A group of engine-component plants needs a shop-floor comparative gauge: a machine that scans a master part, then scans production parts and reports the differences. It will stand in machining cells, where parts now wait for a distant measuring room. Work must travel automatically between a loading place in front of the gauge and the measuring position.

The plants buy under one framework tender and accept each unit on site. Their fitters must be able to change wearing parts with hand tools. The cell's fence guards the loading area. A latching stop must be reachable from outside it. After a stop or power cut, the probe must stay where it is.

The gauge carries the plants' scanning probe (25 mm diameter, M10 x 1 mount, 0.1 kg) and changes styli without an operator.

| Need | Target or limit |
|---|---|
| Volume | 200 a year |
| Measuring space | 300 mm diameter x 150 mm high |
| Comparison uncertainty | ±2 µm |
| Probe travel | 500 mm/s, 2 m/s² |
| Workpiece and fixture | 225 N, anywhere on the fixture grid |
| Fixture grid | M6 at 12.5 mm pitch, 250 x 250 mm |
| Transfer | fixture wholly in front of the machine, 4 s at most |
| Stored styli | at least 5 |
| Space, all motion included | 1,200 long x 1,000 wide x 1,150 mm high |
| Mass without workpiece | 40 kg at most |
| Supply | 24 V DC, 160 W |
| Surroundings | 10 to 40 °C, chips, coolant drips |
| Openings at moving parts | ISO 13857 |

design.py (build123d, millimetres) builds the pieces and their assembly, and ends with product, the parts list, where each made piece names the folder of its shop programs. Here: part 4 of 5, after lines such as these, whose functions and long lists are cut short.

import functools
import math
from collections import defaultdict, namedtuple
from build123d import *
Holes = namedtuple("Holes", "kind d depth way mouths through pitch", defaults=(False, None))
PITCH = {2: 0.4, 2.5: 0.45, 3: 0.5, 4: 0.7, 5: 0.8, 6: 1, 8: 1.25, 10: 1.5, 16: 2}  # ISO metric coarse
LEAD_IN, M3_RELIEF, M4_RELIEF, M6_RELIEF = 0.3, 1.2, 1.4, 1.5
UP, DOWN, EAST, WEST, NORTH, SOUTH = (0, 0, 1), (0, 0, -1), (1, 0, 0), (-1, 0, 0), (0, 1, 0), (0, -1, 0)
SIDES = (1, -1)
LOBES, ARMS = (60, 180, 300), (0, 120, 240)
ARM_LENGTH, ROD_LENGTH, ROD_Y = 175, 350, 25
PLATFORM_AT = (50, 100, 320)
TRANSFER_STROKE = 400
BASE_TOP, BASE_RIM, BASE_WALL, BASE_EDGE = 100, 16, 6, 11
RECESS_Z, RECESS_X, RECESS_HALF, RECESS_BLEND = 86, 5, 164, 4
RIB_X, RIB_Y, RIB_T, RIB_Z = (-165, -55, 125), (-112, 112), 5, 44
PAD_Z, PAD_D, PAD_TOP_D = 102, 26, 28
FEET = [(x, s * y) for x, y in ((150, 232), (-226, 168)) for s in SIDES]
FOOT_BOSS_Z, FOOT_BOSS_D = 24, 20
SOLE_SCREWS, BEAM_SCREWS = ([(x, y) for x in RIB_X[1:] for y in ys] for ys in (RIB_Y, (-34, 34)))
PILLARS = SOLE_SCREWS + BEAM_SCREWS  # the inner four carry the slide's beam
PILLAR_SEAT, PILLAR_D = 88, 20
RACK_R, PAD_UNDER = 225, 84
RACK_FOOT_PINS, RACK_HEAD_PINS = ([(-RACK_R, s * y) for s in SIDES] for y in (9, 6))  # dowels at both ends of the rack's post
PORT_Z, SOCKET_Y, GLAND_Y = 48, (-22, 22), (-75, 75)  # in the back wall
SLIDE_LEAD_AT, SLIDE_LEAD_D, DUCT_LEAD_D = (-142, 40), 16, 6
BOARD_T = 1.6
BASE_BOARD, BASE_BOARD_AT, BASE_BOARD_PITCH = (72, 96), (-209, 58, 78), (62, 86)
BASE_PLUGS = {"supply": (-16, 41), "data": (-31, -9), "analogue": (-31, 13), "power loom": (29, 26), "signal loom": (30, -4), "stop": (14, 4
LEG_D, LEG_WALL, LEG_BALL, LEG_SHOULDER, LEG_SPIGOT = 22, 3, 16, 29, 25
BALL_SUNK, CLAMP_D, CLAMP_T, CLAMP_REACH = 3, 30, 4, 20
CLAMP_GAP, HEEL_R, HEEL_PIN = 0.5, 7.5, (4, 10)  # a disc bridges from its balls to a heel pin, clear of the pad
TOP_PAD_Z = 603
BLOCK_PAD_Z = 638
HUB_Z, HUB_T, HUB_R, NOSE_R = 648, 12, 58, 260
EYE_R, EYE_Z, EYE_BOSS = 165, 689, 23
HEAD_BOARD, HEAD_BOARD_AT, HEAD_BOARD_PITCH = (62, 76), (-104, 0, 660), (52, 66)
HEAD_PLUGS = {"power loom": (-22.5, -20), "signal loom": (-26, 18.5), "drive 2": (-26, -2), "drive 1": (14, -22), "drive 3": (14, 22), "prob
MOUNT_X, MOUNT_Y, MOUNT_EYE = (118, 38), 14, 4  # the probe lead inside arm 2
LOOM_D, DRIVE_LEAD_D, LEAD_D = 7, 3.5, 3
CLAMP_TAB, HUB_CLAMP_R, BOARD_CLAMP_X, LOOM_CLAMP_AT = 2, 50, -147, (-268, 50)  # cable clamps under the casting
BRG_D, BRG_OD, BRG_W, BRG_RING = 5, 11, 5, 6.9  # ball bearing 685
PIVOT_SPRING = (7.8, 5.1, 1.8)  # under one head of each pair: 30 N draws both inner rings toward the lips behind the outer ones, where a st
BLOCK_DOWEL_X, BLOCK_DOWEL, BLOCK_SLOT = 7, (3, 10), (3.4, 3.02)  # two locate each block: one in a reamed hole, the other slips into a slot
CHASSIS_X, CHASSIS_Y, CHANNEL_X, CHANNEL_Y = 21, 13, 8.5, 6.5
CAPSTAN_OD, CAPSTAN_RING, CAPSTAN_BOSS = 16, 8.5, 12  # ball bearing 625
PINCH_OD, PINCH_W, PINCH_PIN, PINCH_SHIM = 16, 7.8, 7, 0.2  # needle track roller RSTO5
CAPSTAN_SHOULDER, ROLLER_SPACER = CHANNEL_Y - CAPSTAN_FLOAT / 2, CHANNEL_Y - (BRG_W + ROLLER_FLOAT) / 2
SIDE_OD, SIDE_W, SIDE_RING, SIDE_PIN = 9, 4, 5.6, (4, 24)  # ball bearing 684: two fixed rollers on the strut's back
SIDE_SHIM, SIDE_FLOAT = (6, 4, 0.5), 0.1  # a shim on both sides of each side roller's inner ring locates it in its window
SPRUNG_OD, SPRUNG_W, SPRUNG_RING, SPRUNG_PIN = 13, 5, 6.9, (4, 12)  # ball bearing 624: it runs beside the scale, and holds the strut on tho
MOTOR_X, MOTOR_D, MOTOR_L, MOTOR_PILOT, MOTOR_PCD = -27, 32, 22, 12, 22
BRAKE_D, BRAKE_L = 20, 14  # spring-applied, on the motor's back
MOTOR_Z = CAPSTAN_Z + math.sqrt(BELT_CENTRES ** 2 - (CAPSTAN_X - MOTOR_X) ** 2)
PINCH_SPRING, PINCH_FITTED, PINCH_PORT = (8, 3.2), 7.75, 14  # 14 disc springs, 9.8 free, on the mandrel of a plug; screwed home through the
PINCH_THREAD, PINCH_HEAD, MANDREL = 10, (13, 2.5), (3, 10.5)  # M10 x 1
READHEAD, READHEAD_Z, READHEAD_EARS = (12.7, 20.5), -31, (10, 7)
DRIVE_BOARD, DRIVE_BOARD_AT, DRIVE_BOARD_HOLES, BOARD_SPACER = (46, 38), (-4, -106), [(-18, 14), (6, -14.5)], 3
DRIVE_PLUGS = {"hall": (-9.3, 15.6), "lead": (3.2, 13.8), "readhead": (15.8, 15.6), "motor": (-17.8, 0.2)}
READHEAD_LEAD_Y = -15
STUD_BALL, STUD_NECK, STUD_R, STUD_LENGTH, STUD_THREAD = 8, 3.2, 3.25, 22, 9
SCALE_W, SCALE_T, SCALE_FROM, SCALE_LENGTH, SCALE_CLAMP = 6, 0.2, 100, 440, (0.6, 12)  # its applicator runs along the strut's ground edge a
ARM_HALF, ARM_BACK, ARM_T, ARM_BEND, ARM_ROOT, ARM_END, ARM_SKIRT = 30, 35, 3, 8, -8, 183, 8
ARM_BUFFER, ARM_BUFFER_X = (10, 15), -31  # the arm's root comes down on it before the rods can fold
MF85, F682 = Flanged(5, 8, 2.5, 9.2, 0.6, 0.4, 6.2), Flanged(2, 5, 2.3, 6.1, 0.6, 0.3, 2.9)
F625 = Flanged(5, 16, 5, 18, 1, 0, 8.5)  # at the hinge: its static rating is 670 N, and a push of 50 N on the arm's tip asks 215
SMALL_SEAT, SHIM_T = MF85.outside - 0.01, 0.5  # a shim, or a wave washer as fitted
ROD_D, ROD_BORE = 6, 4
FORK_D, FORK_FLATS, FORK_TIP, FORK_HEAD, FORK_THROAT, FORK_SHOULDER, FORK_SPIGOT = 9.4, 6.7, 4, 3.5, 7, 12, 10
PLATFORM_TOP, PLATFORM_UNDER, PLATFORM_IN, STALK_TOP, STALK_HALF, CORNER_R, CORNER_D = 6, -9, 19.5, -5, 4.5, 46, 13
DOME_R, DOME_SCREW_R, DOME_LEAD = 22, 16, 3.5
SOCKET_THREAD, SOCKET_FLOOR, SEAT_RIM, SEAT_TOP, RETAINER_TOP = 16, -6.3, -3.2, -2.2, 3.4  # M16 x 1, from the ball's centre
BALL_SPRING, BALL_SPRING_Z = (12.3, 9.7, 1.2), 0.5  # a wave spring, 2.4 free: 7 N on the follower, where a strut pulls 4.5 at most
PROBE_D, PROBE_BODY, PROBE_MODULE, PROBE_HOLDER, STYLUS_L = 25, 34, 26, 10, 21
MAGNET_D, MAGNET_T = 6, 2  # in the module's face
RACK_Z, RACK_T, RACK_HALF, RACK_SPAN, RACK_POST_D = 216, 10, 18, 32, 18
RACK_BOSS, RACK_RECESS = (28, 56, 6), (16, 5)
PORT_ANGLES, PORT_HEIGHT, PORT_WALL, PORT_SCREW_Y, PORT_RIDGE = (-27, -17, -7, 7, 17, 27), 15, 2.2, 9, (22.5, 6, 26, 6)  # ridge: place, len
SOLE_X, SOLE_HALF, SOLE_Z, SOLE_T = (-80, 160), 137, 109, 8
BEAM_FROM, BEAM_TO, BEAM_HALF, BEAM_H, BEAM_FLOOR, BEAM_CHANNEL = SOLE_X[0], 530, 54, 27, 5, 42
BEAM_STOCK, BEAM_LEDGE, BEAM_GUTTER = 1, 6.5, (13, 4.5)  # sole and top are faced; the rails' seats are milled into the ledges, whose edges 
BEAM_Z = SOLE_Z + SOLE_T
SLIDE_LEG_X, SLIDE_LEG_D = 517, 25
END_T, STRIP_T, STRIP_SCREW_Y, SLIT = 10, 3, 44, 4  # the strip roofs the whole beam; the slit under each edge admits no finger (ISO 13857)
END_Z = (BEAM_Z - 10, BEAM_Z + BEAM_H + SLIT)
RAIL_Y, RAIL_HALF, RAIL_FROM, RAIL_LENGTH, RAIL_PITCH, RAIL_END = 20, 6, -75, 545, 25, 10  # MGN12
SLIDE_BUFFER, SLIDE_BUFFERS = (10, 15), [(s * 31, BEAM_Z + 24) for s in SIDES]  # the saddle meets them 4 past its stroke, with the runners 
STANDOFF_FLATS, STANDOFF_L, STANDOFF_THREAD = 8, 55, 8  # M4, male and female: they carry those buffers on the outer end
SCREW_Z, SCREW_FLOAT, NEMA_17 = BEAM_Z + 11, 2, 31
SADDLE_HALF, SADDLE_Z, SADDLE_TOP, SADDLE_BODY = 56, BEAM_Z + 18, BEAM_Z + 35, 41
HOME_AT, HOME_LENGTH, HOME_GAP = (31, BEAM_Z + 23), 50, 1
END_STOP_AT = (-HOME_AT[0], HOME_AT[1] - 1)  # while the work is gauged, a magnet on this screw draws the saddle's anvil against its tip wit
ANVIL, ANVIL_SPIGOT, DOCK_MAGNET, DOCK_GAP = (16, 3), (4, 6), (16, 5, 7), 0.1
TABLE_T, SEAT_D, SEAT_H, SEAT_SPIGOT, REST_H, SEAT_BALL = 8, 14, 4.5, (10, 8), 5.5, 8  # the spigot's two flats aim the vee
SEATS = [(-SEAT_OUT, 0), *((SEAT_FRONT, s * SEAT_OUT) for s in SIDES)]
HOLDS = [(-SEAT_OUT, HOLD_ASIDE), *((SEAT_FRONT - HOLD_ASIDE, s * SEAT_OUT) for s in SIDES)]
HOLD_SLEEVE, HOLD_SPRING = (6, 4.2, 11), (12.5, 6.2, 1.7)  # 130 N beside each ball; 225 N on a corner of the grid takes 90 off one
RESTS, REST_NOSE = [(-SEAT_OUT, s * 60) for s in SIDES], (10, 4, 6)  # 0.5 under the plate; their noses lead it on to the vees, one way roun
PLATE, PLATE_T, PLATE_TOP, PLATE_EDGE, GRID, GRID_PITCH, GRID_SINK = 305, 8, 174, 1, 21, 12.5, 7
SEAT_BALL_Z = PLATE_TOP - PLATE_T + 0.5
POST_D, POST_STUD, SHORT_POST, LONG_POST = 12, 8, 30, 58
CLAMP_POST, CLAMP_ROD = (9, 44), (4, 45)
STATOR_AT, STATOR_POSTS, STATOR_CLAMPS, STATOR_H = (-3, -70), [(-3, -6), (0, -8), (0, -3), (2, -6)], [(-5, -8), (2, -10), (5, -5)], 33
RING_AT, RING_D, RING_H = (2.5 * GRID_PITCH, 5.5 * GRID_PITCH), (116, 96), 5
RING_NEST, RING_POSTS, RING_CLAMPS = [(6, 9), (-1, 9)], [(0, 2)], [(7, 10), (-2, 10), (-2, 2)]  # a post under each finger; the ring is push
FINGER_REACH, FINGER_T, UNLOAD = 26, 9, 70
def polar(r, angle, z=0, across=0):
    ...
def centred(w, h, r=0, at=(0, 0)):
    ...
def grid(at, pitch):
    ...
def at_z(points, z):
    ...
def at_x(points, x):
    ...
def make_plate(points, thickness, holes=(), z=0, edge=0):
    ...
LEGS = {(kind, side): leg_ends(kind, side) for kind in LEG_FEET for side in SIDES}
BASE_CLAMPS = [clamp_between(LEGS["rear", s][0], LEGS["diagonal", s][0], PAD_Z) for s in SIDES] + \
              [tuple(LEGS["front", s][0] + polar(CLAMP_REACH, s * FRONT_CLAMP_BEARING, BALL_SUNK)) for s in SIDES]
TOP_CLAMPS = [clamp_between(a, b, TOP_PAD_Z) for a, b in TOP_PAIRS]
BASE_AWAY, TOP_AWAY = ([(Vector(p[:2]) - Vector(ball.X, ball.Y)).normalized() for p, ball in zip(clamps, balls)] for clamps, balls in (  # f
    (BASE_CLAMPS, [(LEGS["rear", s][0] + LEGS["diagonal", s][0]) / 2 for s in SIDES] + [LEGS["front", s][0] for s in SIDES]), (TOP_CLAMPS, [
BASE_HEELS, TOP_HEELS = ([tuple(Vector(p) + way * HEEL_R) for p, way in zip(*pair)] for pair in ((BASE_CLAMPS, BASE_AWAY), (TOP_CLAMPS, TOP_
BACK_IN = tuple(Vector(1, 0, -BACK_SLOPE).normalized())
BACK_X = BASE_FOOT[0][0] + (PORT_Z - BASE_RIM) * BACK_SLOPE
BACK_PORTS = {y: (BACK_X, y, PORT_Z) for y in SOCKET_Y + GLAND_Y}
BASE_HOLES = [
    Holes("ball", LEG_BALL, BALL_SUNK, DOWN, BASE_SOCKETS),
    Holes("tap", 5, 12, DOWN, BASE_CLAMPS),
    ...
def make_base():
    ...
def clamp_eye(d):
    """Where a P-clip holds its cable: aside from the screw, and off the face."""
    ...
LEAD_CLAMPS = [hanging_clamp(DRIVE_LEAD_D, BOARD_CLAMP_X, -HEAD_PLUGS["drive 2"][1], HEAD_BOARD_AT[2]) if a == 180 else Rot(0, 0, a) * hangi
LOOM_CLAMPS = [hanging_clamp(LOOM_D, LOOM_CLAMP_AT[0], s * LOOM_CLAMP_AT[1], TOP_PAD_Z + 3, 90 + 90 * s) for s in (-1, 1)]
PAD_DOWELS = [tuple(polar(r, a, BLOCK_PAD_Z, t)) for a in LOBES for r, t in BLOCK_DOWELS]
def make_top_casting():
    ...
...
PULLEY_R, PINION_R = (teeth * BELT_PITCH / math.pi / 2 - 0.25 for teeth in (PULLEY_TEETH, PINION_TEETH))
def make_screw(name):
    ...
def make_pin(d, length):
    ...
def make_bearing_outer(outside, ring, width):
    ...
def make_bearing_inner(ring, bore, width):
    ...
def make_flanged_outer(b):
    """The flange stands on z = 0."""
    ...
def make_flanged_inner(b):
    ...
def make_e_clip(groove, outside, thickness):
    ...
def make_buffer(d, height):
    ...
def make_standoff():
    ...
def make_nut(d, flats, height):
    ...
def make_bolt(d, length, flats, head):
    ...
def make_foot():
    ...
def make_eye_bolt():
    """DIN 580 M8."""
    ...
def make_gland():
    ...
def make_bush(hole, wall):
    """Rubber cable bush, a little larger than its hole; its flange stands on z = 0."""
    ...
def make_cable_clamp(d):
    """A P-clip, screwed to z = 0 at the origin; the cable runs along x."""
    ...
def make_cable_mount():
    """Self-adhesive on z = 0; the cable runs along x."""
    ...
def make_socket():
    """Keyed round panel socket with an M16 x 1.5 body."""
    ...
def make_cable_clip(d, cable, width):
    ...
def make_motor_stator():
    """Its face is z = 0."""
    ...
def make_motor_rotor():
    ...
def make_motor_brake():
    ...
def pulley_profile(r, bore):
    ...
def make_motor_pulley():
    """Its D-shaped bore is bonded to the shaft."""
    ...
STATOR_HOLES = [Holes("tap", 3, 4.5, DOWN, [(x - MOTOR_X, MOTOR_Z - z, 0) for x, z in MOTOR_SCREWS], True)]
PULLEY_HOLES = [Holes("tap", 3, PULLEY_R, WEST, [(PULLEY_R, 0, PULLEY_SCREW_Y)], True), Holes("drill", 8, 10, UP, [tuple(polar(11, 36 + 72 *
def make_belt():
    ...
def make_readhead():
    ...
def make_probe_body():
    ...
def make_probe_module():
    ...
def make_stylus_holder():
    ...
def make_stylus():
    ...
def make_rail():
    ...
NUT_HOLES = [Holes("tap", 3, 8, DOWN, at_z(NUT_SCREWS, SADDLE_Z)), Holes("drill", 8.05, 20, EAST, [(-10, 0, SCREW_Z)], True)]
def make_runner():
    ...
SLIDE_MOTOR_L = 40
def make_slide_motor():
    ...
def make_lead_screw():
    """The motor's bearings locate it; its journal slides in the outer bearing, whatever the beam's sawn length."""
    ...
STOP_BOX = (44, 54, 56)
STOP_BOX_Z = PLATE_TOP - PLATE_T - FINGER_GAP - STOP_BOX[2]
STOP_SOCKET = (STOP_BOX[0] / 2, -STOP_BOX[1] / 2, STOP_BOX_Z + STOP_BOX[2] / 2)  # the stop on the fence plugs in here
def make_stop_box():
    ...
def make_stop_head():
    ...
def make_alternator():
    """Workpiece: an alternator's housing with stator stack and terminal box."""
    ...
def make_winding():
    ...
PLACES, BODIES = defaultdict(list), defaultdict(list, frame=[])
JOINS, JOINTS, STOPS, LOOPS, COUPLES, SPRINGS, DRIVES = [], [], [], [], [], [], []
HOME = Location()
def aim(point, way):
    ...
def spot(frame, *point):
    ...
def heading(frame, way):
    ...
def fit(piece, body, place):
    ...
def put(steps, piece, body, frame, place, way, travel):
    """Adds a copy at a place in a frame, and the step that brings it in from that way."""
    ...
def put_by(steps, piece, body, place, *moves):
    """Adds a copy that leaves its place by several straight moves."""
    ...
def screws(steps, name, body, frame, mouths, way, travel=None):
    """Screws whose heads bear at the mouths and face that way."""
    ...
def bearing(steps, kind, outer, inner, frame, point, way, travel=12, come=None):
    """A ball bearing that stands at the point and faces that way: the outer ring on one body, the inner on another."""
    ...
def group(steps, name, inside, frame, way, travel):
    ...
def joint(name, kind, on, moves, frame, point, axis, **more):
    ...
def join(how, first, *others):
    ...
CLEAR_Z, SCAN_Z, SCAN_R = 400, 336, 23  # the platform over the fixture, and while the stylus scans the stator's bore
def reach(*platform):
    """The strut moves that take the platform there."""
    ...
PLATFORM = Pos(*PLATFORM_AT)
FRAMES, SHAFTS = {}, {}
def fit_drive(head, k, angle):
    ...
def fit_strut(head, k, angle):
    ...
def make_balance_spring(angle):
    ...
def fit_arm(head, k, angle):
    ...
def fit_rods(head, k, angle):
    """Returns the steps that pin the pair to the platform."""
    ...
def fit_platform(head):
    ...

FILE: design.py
def fit_probe(head):
    for angle in LOBES:
        put(head, "Corner piece", "platform", PLATFORM * Rot(0, 0, angle), Pos(CORNER_R, 0, STALK_TOP), EAST, 20)
    screws(head, "ISO7380 M3x10", "platform", PLATFORM, [polar(CORNER_R, a, PLATFORM_UNDER) for a in LOBES], DOWN)
    put(head, "Probe body", "platform", PLATFORM, Pos(0, 0, PLATFORM_UNDER), DOWN, 15)  # the module hangs on its magnets
    module, face = fit("Probe module", "platform", PLATFORM * Pos(0, 0, PLATFORM_UNDER - PROBE_BODY)), PLATFORM_UNDER - PROBE_BODY - PROBE_MODULE
    head[-1]["put"].append(module)
    magnet = put(head, "Holder magnet", "platform", PLATFORM, Pos(0, 0, face), DOWN, 8)
    join("glue", module, magnet)
    join("magnet", magnet, put(head, "Stylus holder", "platform", PLATFORM, Pos(0, 0, face), DOWN, 10))
    put(head, "Stylus", "platform", PLATFORM, Pos(0, 0, face - PROBE_HOLDER), DOWN, 10)


def fit_foot(steps, x, y):
    inside = []
    put(inside, "Foot", "frame", HOME, Pos(x, y, 0), DOWN, 10)
    put(inside, "ISO4035 M10", "frame", HOME, Pos(x, y, FOOT_BOSS_Z - 5), UP, 30)
    group(steps, f"foot {len(PLACES['Foot'])}", inside, HOME, DOWN, 40)


HOME_TAIL = (-SADDLE_HALF - HOME_GAP - HOME_LENGTH, *HOME_AT)


def fit_slide(steps):
    f, c = HOME, "carriage"
    screws(steps, "Pillar", "frame", f, at_z(PILLARS, PILLAR_SEAT), UP, 20)
    put(steps, "Sole plate", "frame", f, Pos(0, 0, SOLE_Z), UP, 10)
    screws(steps, "ISO10642 M6x40", "frame", f, at_z(SOLE_SCREWS, BEAM_Z), UP)
    put(steps, "Slide beam", "frame", f, Pos(0, 0, BEAM_Z), UP, 10)
    floor = BEAM_Z + BEAM_FLOOR
    screws(steps, "ISO10642 M6x45", "frame", f, at_z(BEAM_SCREWS, BEAM_Z + BEAM_LEDGE), UP, 80)
    put(steps, "Slide leg", "frame", f, Pos(SLIDE_LEG_X, 0, FOOT_BOSS_Z), DOWN, 10)
    screws(steps, "ISO10642 M5x16", "frame", f, [(SLIDE_LEG_X, 0, BEAM_Z + BEAM_GUTTER[1])], UP, 45)
    fit_foot(steps, SLIDE_LEG_X, 0)
    for s in SIDES:
        put(steps, "Rail", "frame", f, Pos(0, s * RAIL_Y, floor), UP, 35)
    screws(steps, "ISO4762 M3x8", "frame", f, at_z(RAIL_SCREWS, floor + 3.5), UP, 35)
    for x, y in RUNNERS:
        put(steps, "Runner", c, f, Pos(x, y, floor), EAST, BEAM_TO + 30 - x)
    saddle, motor_end, outer_end, end_stop = [], [], [], []
    carrier = put(saddle, "Saddle", c, f, HOME, UP, 10)
    anvil, tip = put(saddle, "Dock anvil", c, f, aim((-SADDLE_HALF, *END_STOP_AT), WEST), WEST, 10), -SADDLE_HALF - ANVIL[1]
    join("glue", carrier, anvil)
    nut = put(saddle, "Lead nut", c, f, HOME, DOWN, 10)
    screws(saddle, "ISO4762 M3x12", c, f, at_z(NUT_SCREWS, SADDLE_SCREW_SEAT), UP, 25)
    group(steps, "saddle", saddle, f, UP, 35)
    screws(steps, "ISO4762 M3x8", c, f, at_z(RUNNER_SCREWS, SADDLE_SCREW_SEAT), UP, 25)
    rear = BEAM_FROM - END_T
    join("press", put(motor_end, "Motor end", "frame", f, Pos(rear, 0, 0), UP, 10), put(motor_end, "Duct grommet", "frame", f, aim((rear, *DUCT_AT), WEST), WEST, 15))
    face = Plane((rear, 0, SCREW_Z), x_dir=NORTH, z_dir=EAST).location
    motor, screw = fit("Slide motor", "frame", face), fit("Lead screw", "lead screw", face)
    motor_end.append({"put": [motor, screw], "from": WEST, "travel": BEAM_TO - rear + 20})
    screws(motor_end, "ISO4762 M3x10", "frame", f, at_x(SLIDE_MOTOR_SCREWS, BEAM_FROM - 3.5), EAST)
    put(motor_end, "Home switch", "frame", f, aim(HOME_TAIL, EAST), WEST, 45)
    put(motor_end, "Switch nut", "frame", f, aim((rear, *HOME_AT), WEST), WEST, 15)
    STOPS.append({"joint": "transfer", "at": 0, "between": [anvil, *screws(end_stop, "ISO4017 M5x50", "frame", f, [(tip - 50, *END_STOP_AT)], WEST)]})
    put(end_stop, "ISO4032 M5", "frame", f, aim((rear, *END_STOP_AT), WEST), EAST, 55)
    group(motor_end, "end stop", end_stop, f, WEST, 50)
    put(motor_end, "ISO4032 M5", "frame", f, aim((tip - DOCK_GAP - DOCK_MAGNET[2], *END_STOP_AT), WEST), EAST, 20)
    put(motor_end, "Dock magnet", "frame", f, aim((tip - DOCK_GAP, *END_STOP_AT), WEST), EAST, 15)
    group(steps, "motor end", motor_end, f, WEST, BEAM_TO - rear + 20)
    screws(steps, "ISO4762 M4x20", "frame", f, at_x(END_SCREWS, rear), WEST)
    end = put(outer_end, "Outer end", "frame", f, Pos(BEAM_TO, 0, 0), UP, 10)
    join("press", end, bearing(outer_end, "Bearing 685", "frame", "lead screw", f, (BEAM_TO + BRG_W, 0, SCREW_Z), WEST)[0],
         put(outer_end, "Duct grommet", "frame", f, aim((BEAM_TO + END_T, *DUCT_AT), EAST), EAST, 15))
    box, button = fit("Stop box", "frame", Pos(BEAM_TO + END_T, 0, 0)), fit("Stop button", "frame", aim((BEAM_TO + END_T + STOP_BOX[0], 0, STOP_BOX_Z + STOP_BOX[2] / 2), EAST))
    outer_end.append({"put": [box, button], "from": EAST, "travel": 10})
    screws(outer_end, "Stop socket", "frame", f, [(BEAM_TO + END_T + STOP_SOCKET[0], *STOP_SOCKET[1:])], SOUTH, 20)
    screws(outer_end, "ISO4762 M4x16", "frame", f, at_x(STOP_SCREWS, BEAM_TO + 4.5), WEST)
    screws(outer_end, "Buffer standoff", "frame", f, at_x(SLIDE_BUFFERS, BEAM_TO), WEST, 15)
    screws(outer_end, "Slide buffer", "frame", f, at_x(SLIDE_BUFFERS, BEAM_TO - STANDOFF_L), WEST, 12)
    group(steps, "outer end", outer_end, f, EAST, STANDOFF_L + SLIDE_BUFFER[1] + 15)
    screws(steps, "ISO4762 M4x20", "frame", f, at_x(END_SCREWS, BEAM_TO + END_T), EAST, 70)
    put(steps, "Cover strip", "frame", f, Pos(0, 0, END_Z[1]), UP, 15)
    screws(steps, "ISO10642 M3x8", "frame", f, at_z(STRIP_SCREWS, END_Z[1] + STRIP_T), UP)
    table = put(steps, "Table", c, f, Pos(0, 0, SADDLE_TOP), UP, 10)
    screws(steps, "ISO10642 M3x16", c, f, at_z(TABLE_SCREWS, TABLE_TOP), UP)
    join("glue", table, *screws(steps, "Plate rest", c, f, at_z(RESTS, TABLE_TOP), UP, 12))
    pallet = []
    plate = put(pallet, "Fixture plate", c, f, Pos(0, 0, PLATE_TOP - PLATE_T), UP, 10)
    for (x, y), place in zip(SEATS, SEAT_PLACES):
        seat = put(steps, "Plate seat", c, f, Pos(0, 0, TABLE_TOP) * place, UP, 12)
        ball = put(pallet, "BALL 8", c, f, Pos(x, y, SEAT_BALL_Z), DOWN, 10)
        join("glue", table, seat)
        join("glue", plate, ball)
        join("rests", ball, seat)
    group(steps, "pallet", pallet, f, UP, 12)
    screws(steps, "Hold-down sleeve", c, f, at_z(HOLDS, TABLE_TOP), UP, 18)
    screws(steps, "Hold-down spring", c, f, at_z(HOLDS, HOLD_FLOOR), UP, 10)
    screws(steps, "ISO7380 M4x16", c, f, at_z(HOLDS, TABLE_TOP + HOLD_SLEEVE[2]), UP)
    joint("transfer", "slide", "frame", c, f, (0, 0, floor + 8), EAST, range=[0, TRANSFER_STROKE])
    joint("lead screw", "hinge", "frame", "lead screw", f, (rear, 0, SCREW_Z), EAST)
    COUPLES.append({"follows": "lead screw", "drive": "transfer", "ratio": -360 / 8, "between": [screw, nut], "unit": True})
    DRIVES.append({"joint": "transfer", "by": [motor, screw], "rated": 100, "peak": 150, "speed": 150})  # 0.4 N m on a lead of 8, half of it lost


def fit_fixture(steps):
    c, hole = "carriage", lambda i, j: (i * GRID_PITCH, j * GRID_PITCH, PLATE_TOP)
    screws(steps, "Nest post", c, HOME, [hole(*p) for p in RING_NEST], UP, 12)
    for work, at, post, height, posts, clamps, targets, thick, out in (
            ("Alternator", STATOR_AT, "Short post", SHORT_POST, STATOR_POSTS, STATOR_CLAMPS, [STATOR_AT] * 3, STATOR_H, 135),
            ("Ring", RING_AT, "Long post", LONG_POST, RING_POSTS, RING_CLAMPS, [hole(*p) for p in RING_NEST + RING_POSTS], RING_H, -45)):
        body, seat = work.lower(), Pos(*at, PLATE_TOP + height)
        screws(steps, post, c, HOME, [hole(*p) for p in posts], UP, 12)
        put(steps, work, body, HOME, seat, UP, 10)
        if work == "Alternator":
            steps[-1]["put"].append(fit("Winding", body, seat))
        joint(f"unload {body}", "slide", c, body, seat, (0, 0, 0), tuple(polar(1, out)), range=[0, UNLOAD], loose=True, after=reach(*PLATFORM_AT[:2], CLEAR_Z))
        for p, target in zip(clamps, targets):
            x, y, z = hole(*p)
            foot = put(steps, "Clamp post", c, HOME, Pos(x, y, z), UP, 12)
            join("press", foot, put(steps, "Clamp rod", c, HOME, Pos(x, y, z + CLAMP_POST[1] - CLAMP_ROD_SUNK), UP, 15))
            finger, inside = Pos(x, y, z + height + thick) * Rot(0, 0, math.degrees(math.atan2(target[1] - y, target[0] - x))), []
            put(inside, "Finger", c, finger, HOME, UP, 10)
            screws(inside, "ISO4026 M3x6", c, finger, [(-8, 0, 2.5)], WEST)
            group(steps, f"finger {len(PLACES['Finger'])}", inside, HOME, UP, 25)


def fit_rack(steps):
    join("press", "Base-1", *screws(steps, "ISO2338 4x12", "frame", HOME, at_z(RACK_FOOT_PINS, PAD_Z - 7), UP, 15))
    post = put(steps, "Rack post", "frame", HOME, Pos(-RACK_R, 0, PAD_Z), UP, 20)
    screws(steps, "ISO4762 M6x30", "frame", HOME, [(-RACK_R, 0, PAD_UNDER)], DOWN, 70)
    join("press", post, *screws(steps, "ISO2338 3x10", "frame", HOME, at_z(RACK_HEAD_PINS, RACK_Z - 6), UP, 15))
    rack = []
    put(rack, "Rack beam", "frame", HOME, Pos(0, 0, RACK_Z), UP, 10)
    for port in PORTS:
        put(rack, "Rack port", "frame", port, Pos(0, 0, RACK_Z - PORT_HEIGHT), DOWN, 10)
        screws(rack, "ISO7380 M3x6", "frame", port, at_z(PORT_SCREWS, RACK_Z - PORT_WALL), DOWN, 25)
    group(steps, "rack", rack, HOME, UP, 25)
    screws(steps, "ISO4762 M5x20", "frame", HOME, [(-RACK_R, 0, RACK_Z + RACK_TOP - RACK_RECESS[1])], UP)


LEG_CLIPS, ROD_CLIPS = (0.17, 0.5, 0.74), (0.2, 0.5, 0.8)


def leg_clip(side, share):
    a, b = LEGS["rear", side]
    way = (b - a).normalized()
    return Plane(a + (b - a) * share, x_dir=Vector(WEST) - way * way.dot(Vector(WEST)), z_dir=way).location


def fit_machine():
    steps, head = [], []
    join("press", put(steps, "Base", "frame", HOME, HOME, UP, 10), put(steps, "Deck grommet", "frame", HOME, Pos(*SLIDE_LEAD_AT, RECESS_Z), UP, 12))
    for x, y in FEET:
        fit_foot(steps, x, y)
    out = tuple(-v for v in BACK_IN)
    for socket, y in zip(("Supply socket", "Data socket"), SOCKET_Y):
        screws(steps, socket, "frame", HOME, [BACK_PORTS[y]], out, 20)
    screws(steps, "GLAND M16", "frame", HOME, [BACK_PORTS[y] for y in GLAND_Y], out, 15)
    join("press", put(head, "Top casting", "frame", HOME, HOME, UP, 10), put(head, "Duct grommet", "frame", HOME, Pos(0, 0, HUB_Z), UP, 20))
    for clamp, places in (("Lead clamp", LEAD_CLAMPS), ("Loom clamp", LOOM_CLAMPS)):
        for place in places:
            put(head, clamp, "frame", place, HOME, UP, 15)
            screws(head, "ISO7380 M3x8", "frame", place, [(0, 0, CLAMP_TAB)], UP)
    for inside, board, at, pitch in ((steps, "Base board", BASE_BOARD_AT, BASE_BOARD_PITCH), (head, "Head board", HEAD_BOARD_AT, HEAD_BOARD_PITCH)):
        FRAMES[board] = Pos(*at) * Rot(180, 0, 0)
        put(inside, board, "frame", FRAMES[board], HOME, UP, 70)
        screws(inside, "ISO7380 M3x6", "frame", FRAMES[board], at_z(grid((0, 0), pitch), BOARD_T), UP, 70)
    fit_slide(steps)
    fit_fixture(steps)
    fit_rack(steps)
    heads = []
    join("press", "Base-1", *screws(steps, "ISO2338 4x10", "frame", HOME, at_z(BASE_HEELS, PAD_Z + CLAMP_GAP - HEEL_PIN[1]), UP, 15))
    join("press", "Top casting-1", *screws(head, "ISO2338 4x10", "frame", HOME, at_z(TOP_HEELS, TOP_PAD_Z - CLAMP_GAP + HEEL_PIN[1]), DOWN, 15))
    join("press", "Top casting-1", *screws(head, "ISO2338 3x10", "frame", HOME, at_z(PAD_DOWELS, BLOCK_PAD_Z + BLOCK_DOWEL[1] / 2), DOWN, 15))
    # The legs go up in a frame jig: a fork holds each at its lean, and three stops carry the top casting at its height, until the epoxy has set
    for (kind, side), (a, b) in LEGS.items():
        leg, f = [], aim(a, b - a)
        tube = put(leg, f"{kind.capitalize()} leg", "frame", f, Pos(0, 0, LEG_SHOULDER), UP, 10)
        ends = put(leg, "Leg end", "frame", f, HOME, DOWN, 30), put(leg, "Leg end", "frame", f, Pos(0, 0, (b - a).length) * Rot(180, 0, 0), UP, 30)
        join("glue", tube, *ends)
        join("glue", "Base-1", ends[0])  # the balls bed in epoxy, which takes up the play; the discs hold them down
        join("glue", "Top casting-1", ends[1])
        group(steps, f"{kind} leg {side}", leg, HOME, UP, 20)
        if kind == "rear":
            heads += [(tube, leg_clip(side, share)) for share in LEG_CLIPS]
    for p, away in zip(BASE_CLAMPS, BASE_AWAY):
        put(steps, "Leg clamp", "frame", HOME, Pos(*p[:2], PAD_Z + CLAMP_GAP), tuple(away), 30)
    screws(steps, "ISO10642 M5x12", "frame", HOME, at_z(BASE_CLAMPS, PAD_Z + CLAMP_GAP + CLAMP_T), UP)
    for angle in LOBES:
        put(head, "Eye bolt", "frame", Rot(0, 0, angle), Pos(EYE_R, 0, EYE_Z) * Rot(0, 0, 90), UP, 20)
    for k, angle in enumerate(LOBES, 1):
        fit_drive(head, k, angle)
    for k, angle in enumerate(ARMS, 1):
        fit_arm(head, k, angle)
    pins = fit_rods(head, 1, ARMS[0])
    fit_platform(head)
    head += pins
    for k in (2, 3):
        head += fit_rods(head, k, ARMS[k - 1])
    for body, shaft in SHAFTS.items():
        join("glue", shaft, *(copy for copy in BODIES[body] if copy.startswith("Fork pin")))
    for k, angle in enumerate(LOBES, 1):
        fit_strut(head, k, angle)
    fit_probe(head)
    group(steps, "head", head, HOME, UP, 420)
    for p, away in zip(TOP_CLAMPS, TOP_AWAY):
        put_by(steps, "Leg clamp", "frame", Pos(*p[:2], TOP_PAD_Z - CLAMP_GAP) * Rot(180, 0, 0), away * 16, (0, 0, -60))
    screws(steps, "ISO10642 M5x12", "frame", HOME, at_z(TOP_CLAMPS, TOP_PAD_Z - CLAMP_GAP - CLAMP_T), DOWN, 45)
    ties = [(tube, "Leg clip", "frame", place) for tube, place in heads] + [("Rod-3", "Rod clip", "rod 2a", FRAMES["rod 2a"] * Pos(0, 0, -share * ROD_LENGTH) * Rot(0, 0, 180)) for share in ROD_CLIPS]
    for tube, clip, body, place in ties:
        join("clamp", tube, fit(clip, body, place))
        steps.append({"put": [BODIES[body][-1]], "in_place": "tied"})
    return steps


def cable(d, *stations):
    """Stations are (body, frame, point, way)."""
    return {"d": d, "finish": "black rubber", "through": [[body, spot(frame, *point), heading(frame, Vector(way).normalized())] for body, frame, point, way in stations]}


def fixed(point, way):
    return "frame", HOME, point, way


def from_plug(board, plugs, name, height):
    return "frame", FRAMES[board], (*plugs[name], BOARD_T + height), UP


def clamped(place, d, way, body="frame"):
    """Both faces of a P-clip."""
    return [(body, place, (x * way, *clamp_eye(d)), (way, 0, 0)) for x in (-4, 4)]


def back(station):
    return (*station[:3], -Vector(station[3]))

def lay_cables():
    """Plug housings go on to the crimped contacts after a lead has been threaded through its grommets."""
    base, head = functools.partial(from_plug, "Base board", BASE_PLUGS), functools.partial(from_plug, "Head board", HEAD_PLUGS)
    rear = lambda name: ("frame", FRAMES["Head board"], (-HEAD_BOARD[0] / 2, HEAD_PLUGS[name][1], BOARD_T + 3), EAST)
    port, out = lambda y, depth: Vector(BACK_X, y, PORT_Z) + Vector(BACK_IN) * depth, -Vector(BACK_IN)
    cables = [cable(d, base(name, height), fixed(port(y, 12), out)) for name, d, height, y in (("supply", 4, 11, SOCKET_Y[0]), ("data", 4, 6, SOCKET_Y[1] + 2), ("analogue", 3, 6, SOCKET_Y[1] - 2))]
    for name, y, s in zip(("power loom", "signal loom"), GLAND_Y, (-1, 1)):
        low = [fixed((-190, 0, 34), SOUTH)] * (s < 0)
        clips = [("frame", leg_clip(s, share), ((LEG_D + LOOM_D) / 2 + 0.8, 0, 0), UP) for share in LEG_CLIPS]
        cables.append(cable(LOOM_D, base(name, 11 if s < 0 else 6), *low, fixed(port(y, 9), out), fixed(port(y, -26), out), fixed((-316, s * 90, 84), (0, s * 0.6, 1)), fixed((-303, s * 150, 122), (0.2, s, 0.45)), *clips,
                            fixed((-301, s * 56, 555), (0, -s * 0.15, 1)), *clamped(LOOM_CLAMPS[s > 0], LOOM_D, -s), fixed((-224, s * 56, 614), (1, 0, 0.7)), fixed((-185, s * 44, 648), (1, -s * 0.55, 0.5)), rear(name)))
    for k, angle in enumerate(LOBES, 1):
        body, lobe, top = f"drive {k}", Rot(0, 0, angle), BOARD_T + 2
        on = lambda point, way: (body, FRAMES[body], point, way)
        plug = lambda name: (body, FRAMES[f"board {k}"], (DRIVE_PLUGS[name][0], DRIVE_BOARD[1] / 2, top), NORTH)
        side = lambda aside: (body, FRAMES[f"board {k}"], (-DRIVE_BOARD[0] / 2, DRIVE_PLUGS["motor"][1] + aside, top), WEST)
        motor_back = CHANNEL_Y - MOTOR_L
        if angle == 180:  # each lead has a loop of slack between drive and clamp
            way = [("frame", lobe, (184, 6, 648), (0, 1, 0.2)), ("frame", lobe, (171, 30, 640), (-1, 0, -0.2)), ("frame", lobe, (163, 10, 652), (0, -1, 0.5)), *clamped(LEAD_CLAMPS[1], DRIVE_LEAD_D, 1), rear(body)]
        else:
            way = [("frame", lobe, (150, -14, 648), (-1, 0.4, 0.2)), ("frame", lobe, (108, 28, 648), (-1, 0, -0.2)), ("frame", lobe, (72, 4, 632), (-1, -0.4, 0)), *clamped(LEAD_CLAMPS[k - 1], DRIVE_LEAD_D, -1),
                   fixed((-45, math.copysign(9, 180 - angle), 625), WEST), back(head(body, 5))]
        cables += [cable(DRIVE_LEAD_D, plug("lead"), on((-14, -19, -61), (-0.7, 0.1, 1)), *clamped(FRAMES[body] * DRIVE_CLAMP, DRIVE_LEAD_D, 1, body), on((-35, -16, -19), (-1, 0, 0.25)), *way),
                   cable(1.8, side(-2), on((MOTOR_X - 13, -21.5, -96), UP), on((MOTOR_X - 9, motor_back, MOTOR_Z - 9), (0, 1, 0.5))),
                   cable(1.5, side(3), on((MOTOR_X - 8, -21.5, -93), UP), on((MOTOR_X - 3, -21.5, MOTOR_Z - BRAKE_D / 2), (0.3, 0, 1))),
                   cable(1.5, plug("hall"), on((MOTOR_X + 9, motor_back, MOTOR_Z - 9), (0, 1, 0.8))),
                   cable(1.5, plug("readhead"), on((5, -20.5, -66), (-0.4, 0, 1)), *(on((0, READHEAD_LEAD_Y, READHEAD_Z - READHEAD[1] / 2 - z), UP) for z in (5, 0)))]
    arm = lambda point, way: ("arm 2", FRAMES["arm 2"], point, way)
    clips = [("rod 2a", FRAMES["rod 2a"], (-(ROD_D + LEAD_D) / 2 - 0.8, 0, -share * ROD_LENGTH), UP) for share in ROD_CLIPS[::-1]]
    cables.append(cable(LEAD_D, *(("platform", PLATFORM, (0, 0, z), UP) for z in (PLATFORM_UNDER + 10, DOME_CENTRE + DOME_R + 4)), ("platform", PLATFORM, tuple(polar(-2, ARMS[1], 72, 12)), tuple(polar(0.5, ARMS[1], 1, 0.2))),
                        *clips, arm((142, 8, -34), (-0.5, -0.7, 0.5)), arm((132, -14, -16), (0.3, 0, 1)), arm((152, 8, 0), (0.3, 0.6, 1)), arm((142, 15, 17), (-1, 0, 0.5)),
                        *(arm((x, MOUNT_Y, ARM_BACK - ARM_T - MOUNT_EYE), WEST) for x in MOUNT_X), arm((4, 19, 22), WEST),
                        fixed(tuple(polar(30, ARMS[1], HUB_Z + 42, 12)), tuple(polar(-1, ARMS[1], 0, -0.3))), fixed((0, 0, HUB_Z + 14), DOWN), fixed((0, 0, HUB_Z - HUB_T), DOWN), fixed((-45, 0, 620), WEST), back(head("probe", 5))))
    x, y = SLIDE_LEAD_AT
    down = lambda dx, dy: [fixed((x + dx, y + dy, z), DOWN) for z in (RECESS_Z + 4, RECESS_Z - 12)] + [fixed((RIB_X[0], y + 5 * dy + 10, RIB_Z - 8 + dx), (-1, 0.3, 0))]
    motor_side = lambda dx: fixed((BEAM_FROM - END_T - SLIDE_MOTOR_L + dx, 21, SCREW_Z - 6), NORTH)
    cables += [cable(4, motor_side(16), *down(3.5, 1.5), back(base("motor", 6))), cable(3, motor_side(6), *down(-2.5, -1), back(base("encoder", 5))),
               cable(3, fixed(HOME_TAIL, WEST), *down(-1.5, 3.5), back(base("home", 6))),
               cable(3, fixed((BEAM_TO + END_T + 22, STOP_BOX[1] / 2, STOP_BOX_Z + STOP_BOX[2] - 12), NORTH), *(fixed((at, *DUCT_AT), WEST) for at in (BEAM_TO + END_T + 2, BEAM_FROM - END_T - 2)), *down(1, -4), back(base("stop", 6)))]
    return cables


def placed(piece, shape):
    return [place * shape for place in PLACES[piece]]


SMALL_BEARING, FORK_BEARING = "flanged ball bearing MF85, 5 x 8 x 2.5, extended inner ring", "flanged ball bearing F682, 2 x 5 x 2.3, extended inner ring"
GUIDEWAY = f"linear guide MGN12H, light preload, two runners, rail {RAIL_LENGTH}"
HINGE_BEARING = "flanged ball bearing F625, 5 x 16 x 5"
STRUT_MOTOR = "flat brushless servo motor 32 x 22 with Hall sensors, 24 V 20 W, 40 mN m, and spring-applied brake 20 x 14, 24 V 1.5 W, 30 mN m"
SLIDE_MOTOR = "NEMA 17 stepper motor with encoder and lead screw Tr8 x 8 and sprung anti-backlash nut, 24 V 1.5 A, 0.4 N m"
STOP_STATION, PROBE = "latching stop button station 22 mm, twist to release, two normally closed contacts, 24 V 3 A", "analogue scanning probe 25 mm with module, 12 V 1 W, with lead"


def thread(male, d, pitch, z0, z1):
    return {"male": male, "d": d, "pitch": pitch, "from": [0, 0, z0], "to": [0, 0, z1]}


def tapped(sets):
    return [{"male": False, "d": h.d, "pitch": h.pitch or PITCH[h.d], "from": list(m), "to": list(Vector(m) + Vector(h.way) * h.depth)} for h in sets if h.kind == "tap" for m in h.mouths]


PLANNED_THREADS = {
    "pivot": [thread(True, 3, 0.5, PIVOT_NECK, PIVOT_TIP)], "gimbal_ring": tapped(RING_HOLES), "drive_chassis": tapped(CHASSIS_HOLES),
    "spring_plug": [thread(True, PINCH_THREAD, 1, -M6_RELIEF, PINCH_SEAT)],
    "ball_stud": [thread(True, 4, 0.7, STUD_LENGTH + M4_RELIEF, STUD_LENGTH + STUD_THREAD)], "strut_plug": tapped(PLUG_HOLES),
    "ball_retainer": [thread(True, SOCKET_THREAD, 1, SEAT_RIM, RETAINER_TOP)],
    "dome": tapped(DOME_HOLES + [Holes("tap", SOCKET_THREAD, SOCKET_TAPPED, heading(s, DOWN), [spot(s, 0, 0, SOCKET_MOUTH)], False, 1) for s in SOCKETS]),
    "rack_post": tapped(RACK_POST_HOLES), "base": tapped(BASE_HOLES), "outer_end": tapped(OUTER_END_HOLES), "fixture_plate": tapped(PLATE_HOLES),
    **{post: [thread(True, 6, 1, -M6_RELIEF, -POST_STUD)] for post in ("short_post", "long_post", "nest_post", "clamp_post")}}


def made(folder, material, finish):
    return {"folder": folder, "material": material, "finish": finish, **({"threads": PLANNED_THREADS[folder]} if folder in PLANNED_THREADS else {})}


def bought(name, finish, material, grams, threads=None, **more):
    return {"bought": name, "finish": finish, "material": material, "grams": grams, **({"threads": threads} if threads else {}), **more}


if __name__ == "__main__":
    order = fit_machine()
    assembly = Compound(children=[
        *placed("Base", make_base()),  # Base
        *placed("Top casting", make_top_casting()),  # Top casting
        *placed("Front leg", make_leg("front")),  # Front leg
        *placed("Diagonal leg", make_leg("diagonal")),  # Diagonal leg
        *placed("Rear leg", make_leg("rear")),  # Rear leg
        *placed("Leg end", make_leg_end()),  # Leg end
        *placed("Leg clamp", make_leg_clamp()),  # Leg clamp
        *placed("Bearing block", make_bearing_block()),  # Bearing block
        *placed("Gimbal ring", make_gimbal_ring()),  # Gimbal ring
        *placed("Pivot", make_pivot()),  # Pivot
        *placed("Drive chassis", make_drive_chassis()),  # Drive chassis
        *placed("Drive lid", make_drive_lid()),  # Drive lid
        *placed("Capstan", make_capstan()),  # Capstan
        *placed("Pinch yoke", make_pinch_yoke()),  # Pinch yoke
        *placed("Spring plug", make_spring_plug()),  # Spring plug
        *placed("Roller leaf", make_roller_leaf()),  # Roller leaf
        *placed("Strut guide", make_strut_guide()),  # Strut guide
        *placed("Wiper", make_wiper()),  # Wiper
        *placed("Belt cover", make_belt_cover()),  # Belt cover
        *placed("Board cover", make_board_cover()),  # Board cover
        *placed("Drive board", make_drive_board()),  # Drive board
        *placed("Head board", make_head_board()),  # Head board
        *placed("Base board", make_base_board()),  # Base board
        *placed("Strut", make_strut()),  # Strut
        *placed("Strut plug", make_strut_plug()),  # Strut plug
        *placed("Strut buffer", make_strut_buffer()),  # Strut buffer
        *placed("Ball stud", make_ball_stud()),  # Ball stud
        *placed("Knob", make_knob()),  # Knob
        *placed("Arm", make_arm()),  # Arm
        *placed("Arm floor", make_arm_floor()),  # Arm floor
        *placed("Hinge pin", make_hinge_pin()),  # Hinge pin
        *placed("Hinge bracket", make_hinge_bracket()),  # Hinge bracket
        *placed("Tip block", make_tip_block()),  # Tip block
        *placed("Arm cap", make_arm_cap()),  # Arm cap
        *placed("Arm hood", make_arm_hood()),  # Arm hood
        *placed("Front spring", make_balance_spring(ARMS[0])),  # Front spring
        *placed("Right spring", make_balance_spring(ARMS[1])),  # Right spring
        *placed("Left spring", make_balance_spring(ARMS[2])),  # Left spring
        *placed("Cross shaft", make_cross_shaft()),  # Cross shaft
        *placed("Rod fork", make_rod_fork()),  # Rod fork
        *placed("Fork pin", make_fork_pin()),  # Fork pin
        *placed("Platform", make_platform()),  # Platform
        *placed("Corner piece", make_corner_piece()),  # Corner piece
        *placed("Dome", make_dome()),  # Dome
        *placed("Ball seat", make_ball_seat()),  # Ball seat
        *placed("Ball follower", make_ball_follower()),  # Ball follower
        *placed("Ball retainer", make_ball_retainer()),  # Ball retainer
        *placed("Rack post", make_rack_post()),  # Rack post
        *placed("Rack beam", make_rack_beam()),  # Rack beam
        *placed("Rack port", make_rack_port()),  # Rack port
        *placed("Pillar", make_pillar()),  # Pillar
        *placed("Sole plate", make_sole_plate()),  # Sole plate
        *placed("Slide beam", make_slide_beam()),  # Slide beam
        *placed("Motor end", make_slide_end(MOTOR_END_HOLES)),  # Motor end
        *placed("Outer end", make_slide_end(OUTER_END_HOLES)),  # Outer end
        *placed("Cover strip", make_cover_strip()),  # Cover strip
        *placed("Slide leg", make_slide_leg()),  # Slide leg
        *placed("Saddle", make_saddle()),  # Saddle
        *placed("Dock anvil", make_dock_anvil()),  # Dock anvil
        *placed("Table", make_table()),  # Table
        *placed("Plate seat", make_plate_seat()),  # Plate seat
        *placed("Plate rest", make_plate_rest()),  # Plate rest
        *placed("Fixture plate", make_fixture_plate()),  # Fixture plate
        *placed("Short post", make_post(SHORT_POST)),  # Short post
        *placed("Long post", make_post(LONG_POST)),  # Long post
        *placed("Nest post", make_nest_post()),  # Nest post
        *placed("Clamp post", make_clamp_post()),  # Clamp post
        *placed("Finger", make_finger()),  # Finger
        *placed("Pinch roller", make_tube(PINCH_OD, PINCH_PIN + 0.03, PINCH_W)),  # Pinch roller
        *placed("Pinch pin", make_pin(PINCH_PIN, 12)),  # Pinch pin
        *placed("Bearing 625 outer", make_bearing_outer(CAPSTAN_OD, CAPSTAN_RING, BRG_W)),  # Bearing 625 outer
        *placed("Bearing 625 inner", make_bearing_inner(CAPSTAN_RING, BRG_D, BRG_W)),  # Bearing 625 inner
        *placed("Bearing 624 outer", make_bearing_outer(SPRUNG_OD, SPRUNG_RING, SPRUNG_W)),  # Bearing 624 outer
        *placed("Bearing 624 inner", make_bearing_inner(SPRUNG_RING, SPRUNG_PIN[0], SPRUNG_W)),  # Bearing 624 inner
        *placed("Bearing 684 outer", make_bearing_outer(SIDE_OD, SIDE_RING, SIDE_W)),  # Bearing 684 outer
        *placed("Bearing 684 inner", make_bearing_inner(SIDE_RING, SIDE_PIN[0], SIDE_W)),  # Bearing 684 inner
        *placed("Bearing 685 outer", make_bearing_outer(BRG_OD, BRG_RING, BRG_W)),  # Bearing 685 outer
        *placed("Bearing 685 inner", make_bearing_inner(BRG_RING, BRG_D, BRG_W)),  # Bearing 685 inner
        *placed("Bearing MF85 outer", make_flanged_outer(MF85)),  # Bearing MF85 outer
        *placed("Bearing MF85 inner", make_flanged_inner(MF85)),  # Bearing MF85 inner
        *placed("Bearing F625 outer", make_flanged_outer(F625)),  # Bearing F625 outer
        *placed("Bearing F625 inner", make_flanged_inner(F625)),  # Bearing F625 inner
        *placed("Bearing F682 outer", make_flanged_outer(F682)),  # Bearing F682 outer
        *placed("Bearing F682 inner", make_flanged_inner(F682)),  # Bearing F682 inner
        *placed("Roller spacer", make_tube(7, BRG_D, ROLLER_SPACER)),  # Roller spacer
        *placed("Roller shim", make_tube(13, PINCH_PIN, PINCH_SHIM)),  # Roller shim
        *placed("Side axle", make_pin(*SIDE_PIN)),  # Side axle
        *placed("Side shim", make_tube(*SIDE_SHIM)),  # Side shim
        *placed("Hinge shim", make_tube(7, BRG_D, SHIM_T)),  # Hinge shim
        *placed("Hinge washer", make_tube(6.8, BRG_D + 0.1, SHIM_T)),  # Hinge washer
        *placed("Fork washer", make_tube(3.4, F682.bore + 0.1, SHIM_T)),  # Fork washer
        *placed("Ball spring", make_tube(*BALL_SPRING)),  # Ball spring
        *placed("Hold-down sleeve", make_tube(*HOLD_SLEEVE)),  # Hold-down sleeve
        *placed("Hold-down spring", make_tube(*HOLD_SPRING)),  # Hold-down spring
        *placed("Arm buffer", make_buffer(*ARM_BUFFER)),  # Arm buffer
        *placed("Pivot spacer", make_tube(7, BRG_D, PIVOT_SPRING[2])),  # Pivot spacer
        *placed("Pivot spring", make_tube(*PIVOT_SPRING)),  # Pivot spring
        *placed("Board spacer", make_tube(6, 3.2, BOARD_SPACER)),  # Board spacer
        *placed("Strut motor stator", make_motor_stator()),  # Strut motor stator
        *placed("Strut motor rotor", make_motor_rotor()),  # Strut motor rotor
        *placed("Strut motor brake", make_motor_brake()),  # Strut motor brake
        *placed("Motor pulley", make_motor_pulley()),  # Motor pulley
        *placed("Capstan pulley", make_turned(pulley_profile(PULLEY_R, BRG_D), PULLEY_HOLES)),  # Capstan pulley
        *placed("Belt", make_belt()),  # Belt
        *placed("Readhead", make_readhead()),  # Readhead
        *placed("Scale", make_plate(centred(SCALE_W, SCALE_T), SCALE_LENGTH)),  # Scale
        *placed("Scale clamp", make_plate(centred(SCALE_W, SCALE_CLAMP[0]), SCALE_CLAMP[1])),  # Scale clamp
        *placed("Rod", make_tube(ROD_D, ROD_BORE, ROD_LENGTH - 2 * FORK_SHOULDER)),  # Rod
        *placed("Probe body", make_probe_body()),  # Probe body
        *placed("Probe module", make_probe_module()),  # Probe module
        *placed("Holder magnet", Cylinder(MAGNET_D / 2, MAGNET_T, align=(Align.CENTER, Align.CENTER, Align.MIN))),  # Holder magnet
        *placed("Stylus holder", make_stylus_holder()),  # Stylus holder
        *placed("Stylus", make_stylus()),  # Stylus
        *placed("Foot", make_foot()),  # Foot
        *placed("Eye bolt", make_eye_bolt()),  # Eye bolt
        *placed("Supply socket", make_socket()),  # Supply socket
        *placed("Data socket", make_socket()),  # Data socket
        *placed("GLAND M16", make_gland()),  # GLAND M16
        *placed("Deck grommet", make_bush(SLIDE_LEAD_D, BASE_WALL + 2)),  # Deck grommet
        *placed("Duct grommet", make_bush(DUCT_LEAD_D, END_T + 4)),  # Duct grommet
        *placed("Loom clamp", make_cable_clamp(LOOM_D)),  # Loom clamp
        *placed("Lead clamp", make_cable_clamp(DRIVE_LEAD_D)),  # Lead clamp
        *placed("Cable mount", make_cable_mount()),  # Cable mount
        *placed("Leg clip", make_cable_clip(LEG_D, LOOM_D, 8)),  # Leg clip
        *placed("Rod clip", make_cable_clip(ROD_D, LEAD_D, 4)),  # Rod clip
        *placed("Rail", make_rail()),  # Rail
        *placed("Runner", make_runner()),  # Runner
        *placed("Slide motor", make_slide_motor()),  # Slide motor
        *placed("Lead screw", make_lead_screw()),  # Lead screw
        *placed("Lead nut", make_plate(centred(20, 24, 1), SADDLE_Z - BEAM_Z - BEAM_FLOOR - 0.5, NUT_HOLES, BEAM_Z + BEAM_FLOOR + 0.5)),  # Lead nut
        *placed("Home switch", make_pin(8, HOME_LENGTH)),  # Home switch
        *placed("Dock magnet", make_tube(*DOCK_MAGNET)),  # Dock magnet
        *placed("Pinch spring", make_tube(*PINCH_SPRING, PINCH_FITTED)),  # Pinch spring
        *placed("Buffer standoff", make_standoff()),  # Buffer standoff
        *placed("Slide buffer", make_buffer(*SLIDE_BUFFER)),  # Slide buffer
        *placed("Clamp rod", make_pin(*CLAMP_ROD)),  # Clamp rod
        *placed("Switch nut", make_nut(8, 13, 4)),  # Switch nut
        *placed("Stop box", make_stop_box()),  # Stop box
        *placed("Stop button", make_stop_head()),  # Stop button
        *placed("Stop socket", make_socket()),  # Stop socket
        *placed("Alternator", make_alternator()),  # Alternator
        *placed("Winding", make_winding()),  # Winding
        *placed("Ring", make_tube(*RING_D, RING_H)),  # Ring
        *placed("ISO4035 M10", make_nut(10, 16, 5)),  # ISO4035 M10
        *placed("ISO4032 M5", make_nut(5, 8, 4.7)),  # ISO4032 M5
        *placed("ISO4017 M5x50", make_bolt(5, 50, 8, 3.5)),  # ISO4017 M5x50
        *placed("DIN6799 4", make_e_clip(CLIP_GROOVE[0], 9, 0.7)),  # DIN6799 4
        *placed("DIN6799 1.5", make_e_clip(PIN_GROOVE[0], 4, 0.4)),  # DIN6799 1.5
        *placed("BALL 8", Sphere(SEAT_BALL / 2)),  # BALL 8
        *placed("ISO10642 M3x10", make_screw("ISO10642 M3x10")),  # ISO10642 M3x10
        *placed("ISO10642 M3x12", make_screw("ISO10642 M3x12")),  # ISO10642 M3x12
        *placed("ISO10642 M3x16", make_screw("ISO10642 M3x16")),  # ISO10642 M3x16
        *placed("ISO10642 M3x6", make_screw("ISO10642 M3x6")),  # ISO10642 M3x6
        *placed("ISO10642 M3x8", make_screw("ISO10642 M3x8")),  # ISO10642 M3x8
        *placed("ISO10642 M5x12", make_screw("ISO10642 M5x12")),  # ISO10642 M5x12
        *placed("ISO10642 M5x16", make_screw("ISO10642 M5x16")),  # ISO10642 M5x16
        *placed("ISO10642 M6x40", make_screw("ISO10642 M6x40")),  # ISO10642 M6x40
        *placed("ISO10642 M6x45", make_screw("ISO10642 M6x45")),  # ISO10642 M6x45
        *placed("ISO2338 3x10", make_pin(3, 10)),  # ISO2338 3x10
        *placed("ISO2338 3x12", make_pin(3, 12)),  # ISO2338 3x12
        *placed("ISO2338 3x28", make_pin(3, 28)),  # ISO2338 3x28
        *placed("ISO2338 4x10", make_pin(4, 10)),  # ISO2338 4x10
        *placed("ISO2338 4x12", make_pin(4, 12)),  # ISO2338 4x12
        *placed("ISO2338 4x16", make_pin(4, 16)),  # ISO2338 4x16
        *placed("ISO2338 5x24", make_pin(5, 24)),  # ISO2338 5x24
        *placed("ISO2338 5x60", make_pin(5, 60)),  # ISO2338 5x60
        *placed("ISO4026 M3x6", make_screw("ISO4026 M3x6")),  # ISO4026 M3x6
        *placed("ISO4026 M3x8", make_screw("ISO4026 M3x8")),  # ISO4026 M3x8
        *placed("ISO4762 M2x6", make_screw("ISO4762 M2x6")),  # ISO4762 M2x6
        *placed("ISO4762 M3x10", make_screw("ISO4762 M3x10")),  # ISO4762 M3x10
        *placed("ISO4762 M3x12", make_screw("ISO4762 M3x12")),  # ISO4762 M3x12
        *placed("ISO4762 M3x8", make_screw("ISO4762 M3x8")),  # ISO4762 M3x8
        *placed("ISO4762 M4x16", make_screw("ISO4762 M4x16")),  # ISO4762 M4x16
        *placed("ISO4762 M4x20", make_screw("ISO4762 M4x20")),  # ISO4762 M4x20
        *placed("ISO4762 M4x25", make_screw("ISO4762 M4x25")),  # ISO4762 M4x25
        *placed("ISO4762 M5x20", make_screw("ISO4762 M5x20")),  # ISO4762 M5x20
        *placed("ISO4762 M6x30", make_screw("ISO4762 M6x30")),  # ISO4762 M6x30
        *placed("ISO7380 M3x10", make_screw("ISO7380 M3x10")),  # ISO7380 M3x10
        *placed("ISO7380 M3x16", make_screw("ISO7380 M3x16")),  # ISO7380 M3x16
        *placed("ISO7380 M3x6", make_screw("ISO7380 M3x6")),  # ISO7380 M3x6
        *placed("ISO7380 M3x8", make_screw("ISO7380 M3x8")),  # ISO7380 M3x8
        *placed("ISO7380 M4x16", make_screw("ISO7380 M4x16")),  # ISO7380 M4x16
        *placed("TAPPING 2.9x16", make_screw("TAPPING 2.9x16")),  # TAPPING 2.9x16
        *placed("TAPPING 2.9x9.5", make_screw("TAPPING 2.9x9.5")),  # TAPPING 2.9x9.5
    ])
    product = {
        "name": "Parallel-kinematic gauge with transfer slide",
        "yearly": 200,
        "pieces": {
            **{name: {"bought": name} for name in PLACES if name.startswith(("ISO", "DIN", "TAPPING", "BALL"))},
            "Base": made("base", "aluminium A356", "#28282a paint"),
            "Top casting": made("top_casting", "aluminium A356", "#333436 paint"),
            "Front leg": made("front_leg", "aluminium 6061-T6", "black anodised"),
            "Diagonal leg": made("diagonal_leg", "aluminium 6061-T6", "black anodised"),
            "Rear leg": made("rear_leg", "aluminium 6061-T6", "black anodised"),
            "Leg end": made("leg_end", "aluminium 6061-T6", "black anodised"),
            "Leg clamp": made("leg_clamp", "stainless steel 303", "stainless steel"),
            "Bearing block": made("bearing_block", "aluminium 6061-T6", "black anodised"),
            "Gimbal ring": made("gimbal_ring", "aluminium 6061-T6", "black anodised"),
            "Pivot": made("pivot", "stainless steel 303", "stainless steel"),
            "Drive chassis": made("drive_chassis", "aluminium 6061-T6", "black anodised"),
            "Drive lid": made("drive_lid", "aluminium 6061-T6", "black anodised"),
            "Capstan": made("capstan", "stainless steel 420", "stainless steel"),
            "Pinch yoke": made("pinch_yoke", "aluminium 6061-T6", "aluminium"),
            "Spring plug": made("spring_plug", "stainless steel 303", "stainless steel"),
            "Roller leaf": {**made("roller_leaf", "spring steel", "blackened steel"), "flexible": True},
            "Strut guide": made("strut_guide", "acetal (POM)", "black plastic"),
            "Wiper": made("wiper", "felt", "grey felt"),
            "Belt cover": made("belt_cover", "ABS", "#1e1e20 plastic"),
            "Board cover": made("board_cover", "ABS", "#1e1e20 plastic"),
            "Drive board": made("drive_board", "FR4", "green plastic"),
            "Head board": made("head_board", "FR4", "green plastic"),
            "Base board": made("base_board", "FR4", "green plastic"),
            "Strut": made("strut", "stainless steel 420", "stainless steel"),
            "Strut plug": made("strut_plug", "aluminium 6061-T6", "aluminium"),
            "Strut buffer": made("strut_buffer", "rubber NBR", "black rubber"),
            "Ball stud": made("ball_stud", "stainless steel 420", "stainless steel"),
            "Knob": made("knob", "TPU", "#f39016 plastic"),
            "Arm": made("arm", "aluminium 5052-H32", "#333436 paint"),
            "Arm floor": made("arm_floor", "aluminium 5052-H32", "#333436 paint"),
            "Hinge pin": made("hinge_pin", "stainless steel 303", "stainless steel"),
            "Hinge bracket": made("hinge_bracket", "aluminium 6061-T6", "black anodised"),
            "Tip block": made("tip_block", "aluminium 6061-T6", "black anodised"),
            "Arm cap": made("arm_cap", "ABS", "#f39016 plastic"),
            "Arm hood": made("arm_hood", "ABS", "#f39016 plastic"),
            "Front spring": made("front_spring", "spring steel", "steel"),
            "Right spring": made("right_spring", "spring steel", "steel"),
            "Left spring": made("left_spring", "spring steel", "steel"),
            "Cross shaft": made("cross_shaft", "stainless steel 303", "stainless steel"),
            "Rod fork": made("rod_fork", "aluminium 7075-T6", "aluminium"),
            "Fork pin": made("fork_pin", "stainless steel 303", "stainless steel"),
            "Platform": made("platform", "aluminium 6061-T6", "black anodised"),
            "Corner piece": made("corner_piece", "acetal (POM)", "#f39016 plastic"),
            "Dome": made("dome", "aluminium 6061-T6", "black anodised"),
            "Ball seat": made("ball_seat", "phosphor bronze", "bronze"),
            "Ball follower": made("ball_follower", "PTFE", "white plastic"),
            "Ball retainer": made("ball_retainer", "phosphor bronze", "bronze"),
            "Rack post": made("rack_post", "aluminium 6061-T6", "black anodised"),

            "Rack beam": made("rack_beam", "aluminium 6061-T6", "black anodised"),
            "Rack port": made("rack_port", "ABS", "#1e1e20 plastic"),
            "Pillar": made("pillar", "aluminium 6061-T6", "black anodised"),
            "Sole plate": made("sole_plate", "aluminium 6061-T6", "aluminium"),
            "Slide beam": made("slide_beam", "aluminium 6063-T6", "aluminium"),
            "Motor end": made("motor_end", "aluminium 6061-T6", "black anodised"),
            "Outer end": made("outer_end", "aluminium 6061-T6", "black anodised"),
            "Cover strip": made("cover_strip", "aluminium 5052-H32", "aluminium"),
            "Slide leg": made("slide_leg", "aluminium 6061-T6", "aluminium"),
            "Saddle": made("saddle", "aluminium 6061-T6", "black anodised"),
            "Dock anvil": made("dock_anvil", "stainless steel 420", "stainless steel"),
            "Table": made("table", "mild steel S235", "black zinc steel"),
            "Plate seat": made("plate_seat", "stainless steel 420", "stainless steel"),
            "Plate rest": made("plate_rest", "aluminium 6061-T6", "aluminium"),
            "Fixture plate": made("fixture_plate", "aluminium 6061-T6", "aluminium"),
            "Short post": made("short_post", "aluminium 6061-T6", "black anodised"),
            "Long post": made("long_post", "aluminium 6061-T6", "black anodised"),
            "Nest post": made("nest_post", "aluminium 6061-T6", "black anodised"),
            "Clamp post": made("clamp_post", "aluminium 6061-T6", "black anodised"),
            "Finger": made("finger", "aluminium 6061-T6", "#f0761a paint"),
            **{f"Bearing {size} {ring}": {"bought": f"BEARING {size}"} for size in (624, 625, 684, 685) for ring in ("outer", "inner")},
            "Pinch roller": bought("needle track roller RSTO5, 7 x 16 x 7.8", "steel", "bearing steel 100Cr6", 8.5),
            "Pinch pin": bought("hardened dowel pin 7 m6 x 12, 60 HRC", "steel", "bearing steel 100Cr6", 3.6),
            "Side axle": bought("hardened dowel pin 4 h6 x 24, 60 HRC", "steel", "bearing steel 100Cr6", 2.4),
            "Bearing F625 outer": bought(HINGE_BEARING, "steel", "bearing steel 100Cr6", 4),
            "Bearing F625 inner": bought(HINGE_BEARING, "steel", "bearing steel 100Cr6", 1.4),
            "Bearing F682 outer": bought(FORK_BEARING, "steel", "bearing steel 100Cr6", 0.15),
            "Bearing F682 inner": bought(FORK_BEARING, "steel", "bearing steel 100Cr6", 0.08),
            "Bearing MF85 outer": bought(SMALL_BEARING, "steel", "bearing steel 100Cr6", 0.3),
            "Bearing MF85 inner": bought(SMALL_BEARING, "steel", "bearing steel 100Cr6", 0.2),
            "Roller spacer": bought("spacer sleeve 5 x 7 x 3.8", "steel", "stainless steel 304", 0.6),
            "Roller shim": bought("shim washer DIN 988 7 x 13 x 0.2", "steel", "spring steel", 0.2),
            "Side shim": bought("shim washer 4 x 6 x 0.5", "steel", "stainless steel 304", 0.06),
            "Hinge shim": bought("shim washer 5 x 7 x 0.5, from a set of 0.2 to 0.8", "steel", "stainless steel 304", 0.1),
            "Hinge washer": bought("wave spring washer 5.1 x 6.8, 1.0 free, 12 N at 0.5", "steel", "spring steel", 0.03),
            "Fork washer": bought("wave spring washer 2.1 x 3.4, 0.8 free, 5 N at 0.5", "steel", "spring steel", 0.01),
            "Ball spring": bought("wave spring 9.7 x 12.3, 2.4 free, 7 N at 1.2", "steel", "spring steel", 0.15),
            "Hold-down sleeve": bought("spacer sleeve 4.2 x 6 x 11", "steel", "stainless steel 304", 1.2),
            "Hold-down spring": bought("stack of 3 disc springs DIN 2093 C 12.5, 2.4 free, 130 N at 1.7", "steel", "spring steel", 0.8),
            "Arm buffer": bought("rubber buffer 10 x 15 with an M4 stud", "black rubber", "rubber NBR", 2.5, [thread(True, 4, 0.7, 0, -6)]),
            "Pivot spacer": bought("spacer sleeve 5 x 7 x 1.8, from a set in steps of 0.02", "steel", "stainless steel 304", 0.3),
            "Pivot spring": bought("wave spring 5.1 x 7.8, 2.8 free, 30 N at 1.8", "steel", "spring steel", 0.1),
            "Board spacer": bought("nylon spacer 3.2 x 6 x 3", "white plastic", "PA6", 0.1),
            "Strut motor stator": bought(STRUT_MOTOR, "black paint", "mild steel S235", 55, tapped(STATOR_HOLES)),
            "Strut motor rotor": bought(STRUT_MOTOR, "steel", "mild steel S235", 35),
            "Strut motor brake": bought(STRUT_MOTOR, "zinc steel", "mild steel S235", 25),
            "Motor pulley": bought("timing pulley GT2, 16 teeth, D-bore 4", "aluminium", "aluminium 6061-T6", 2),
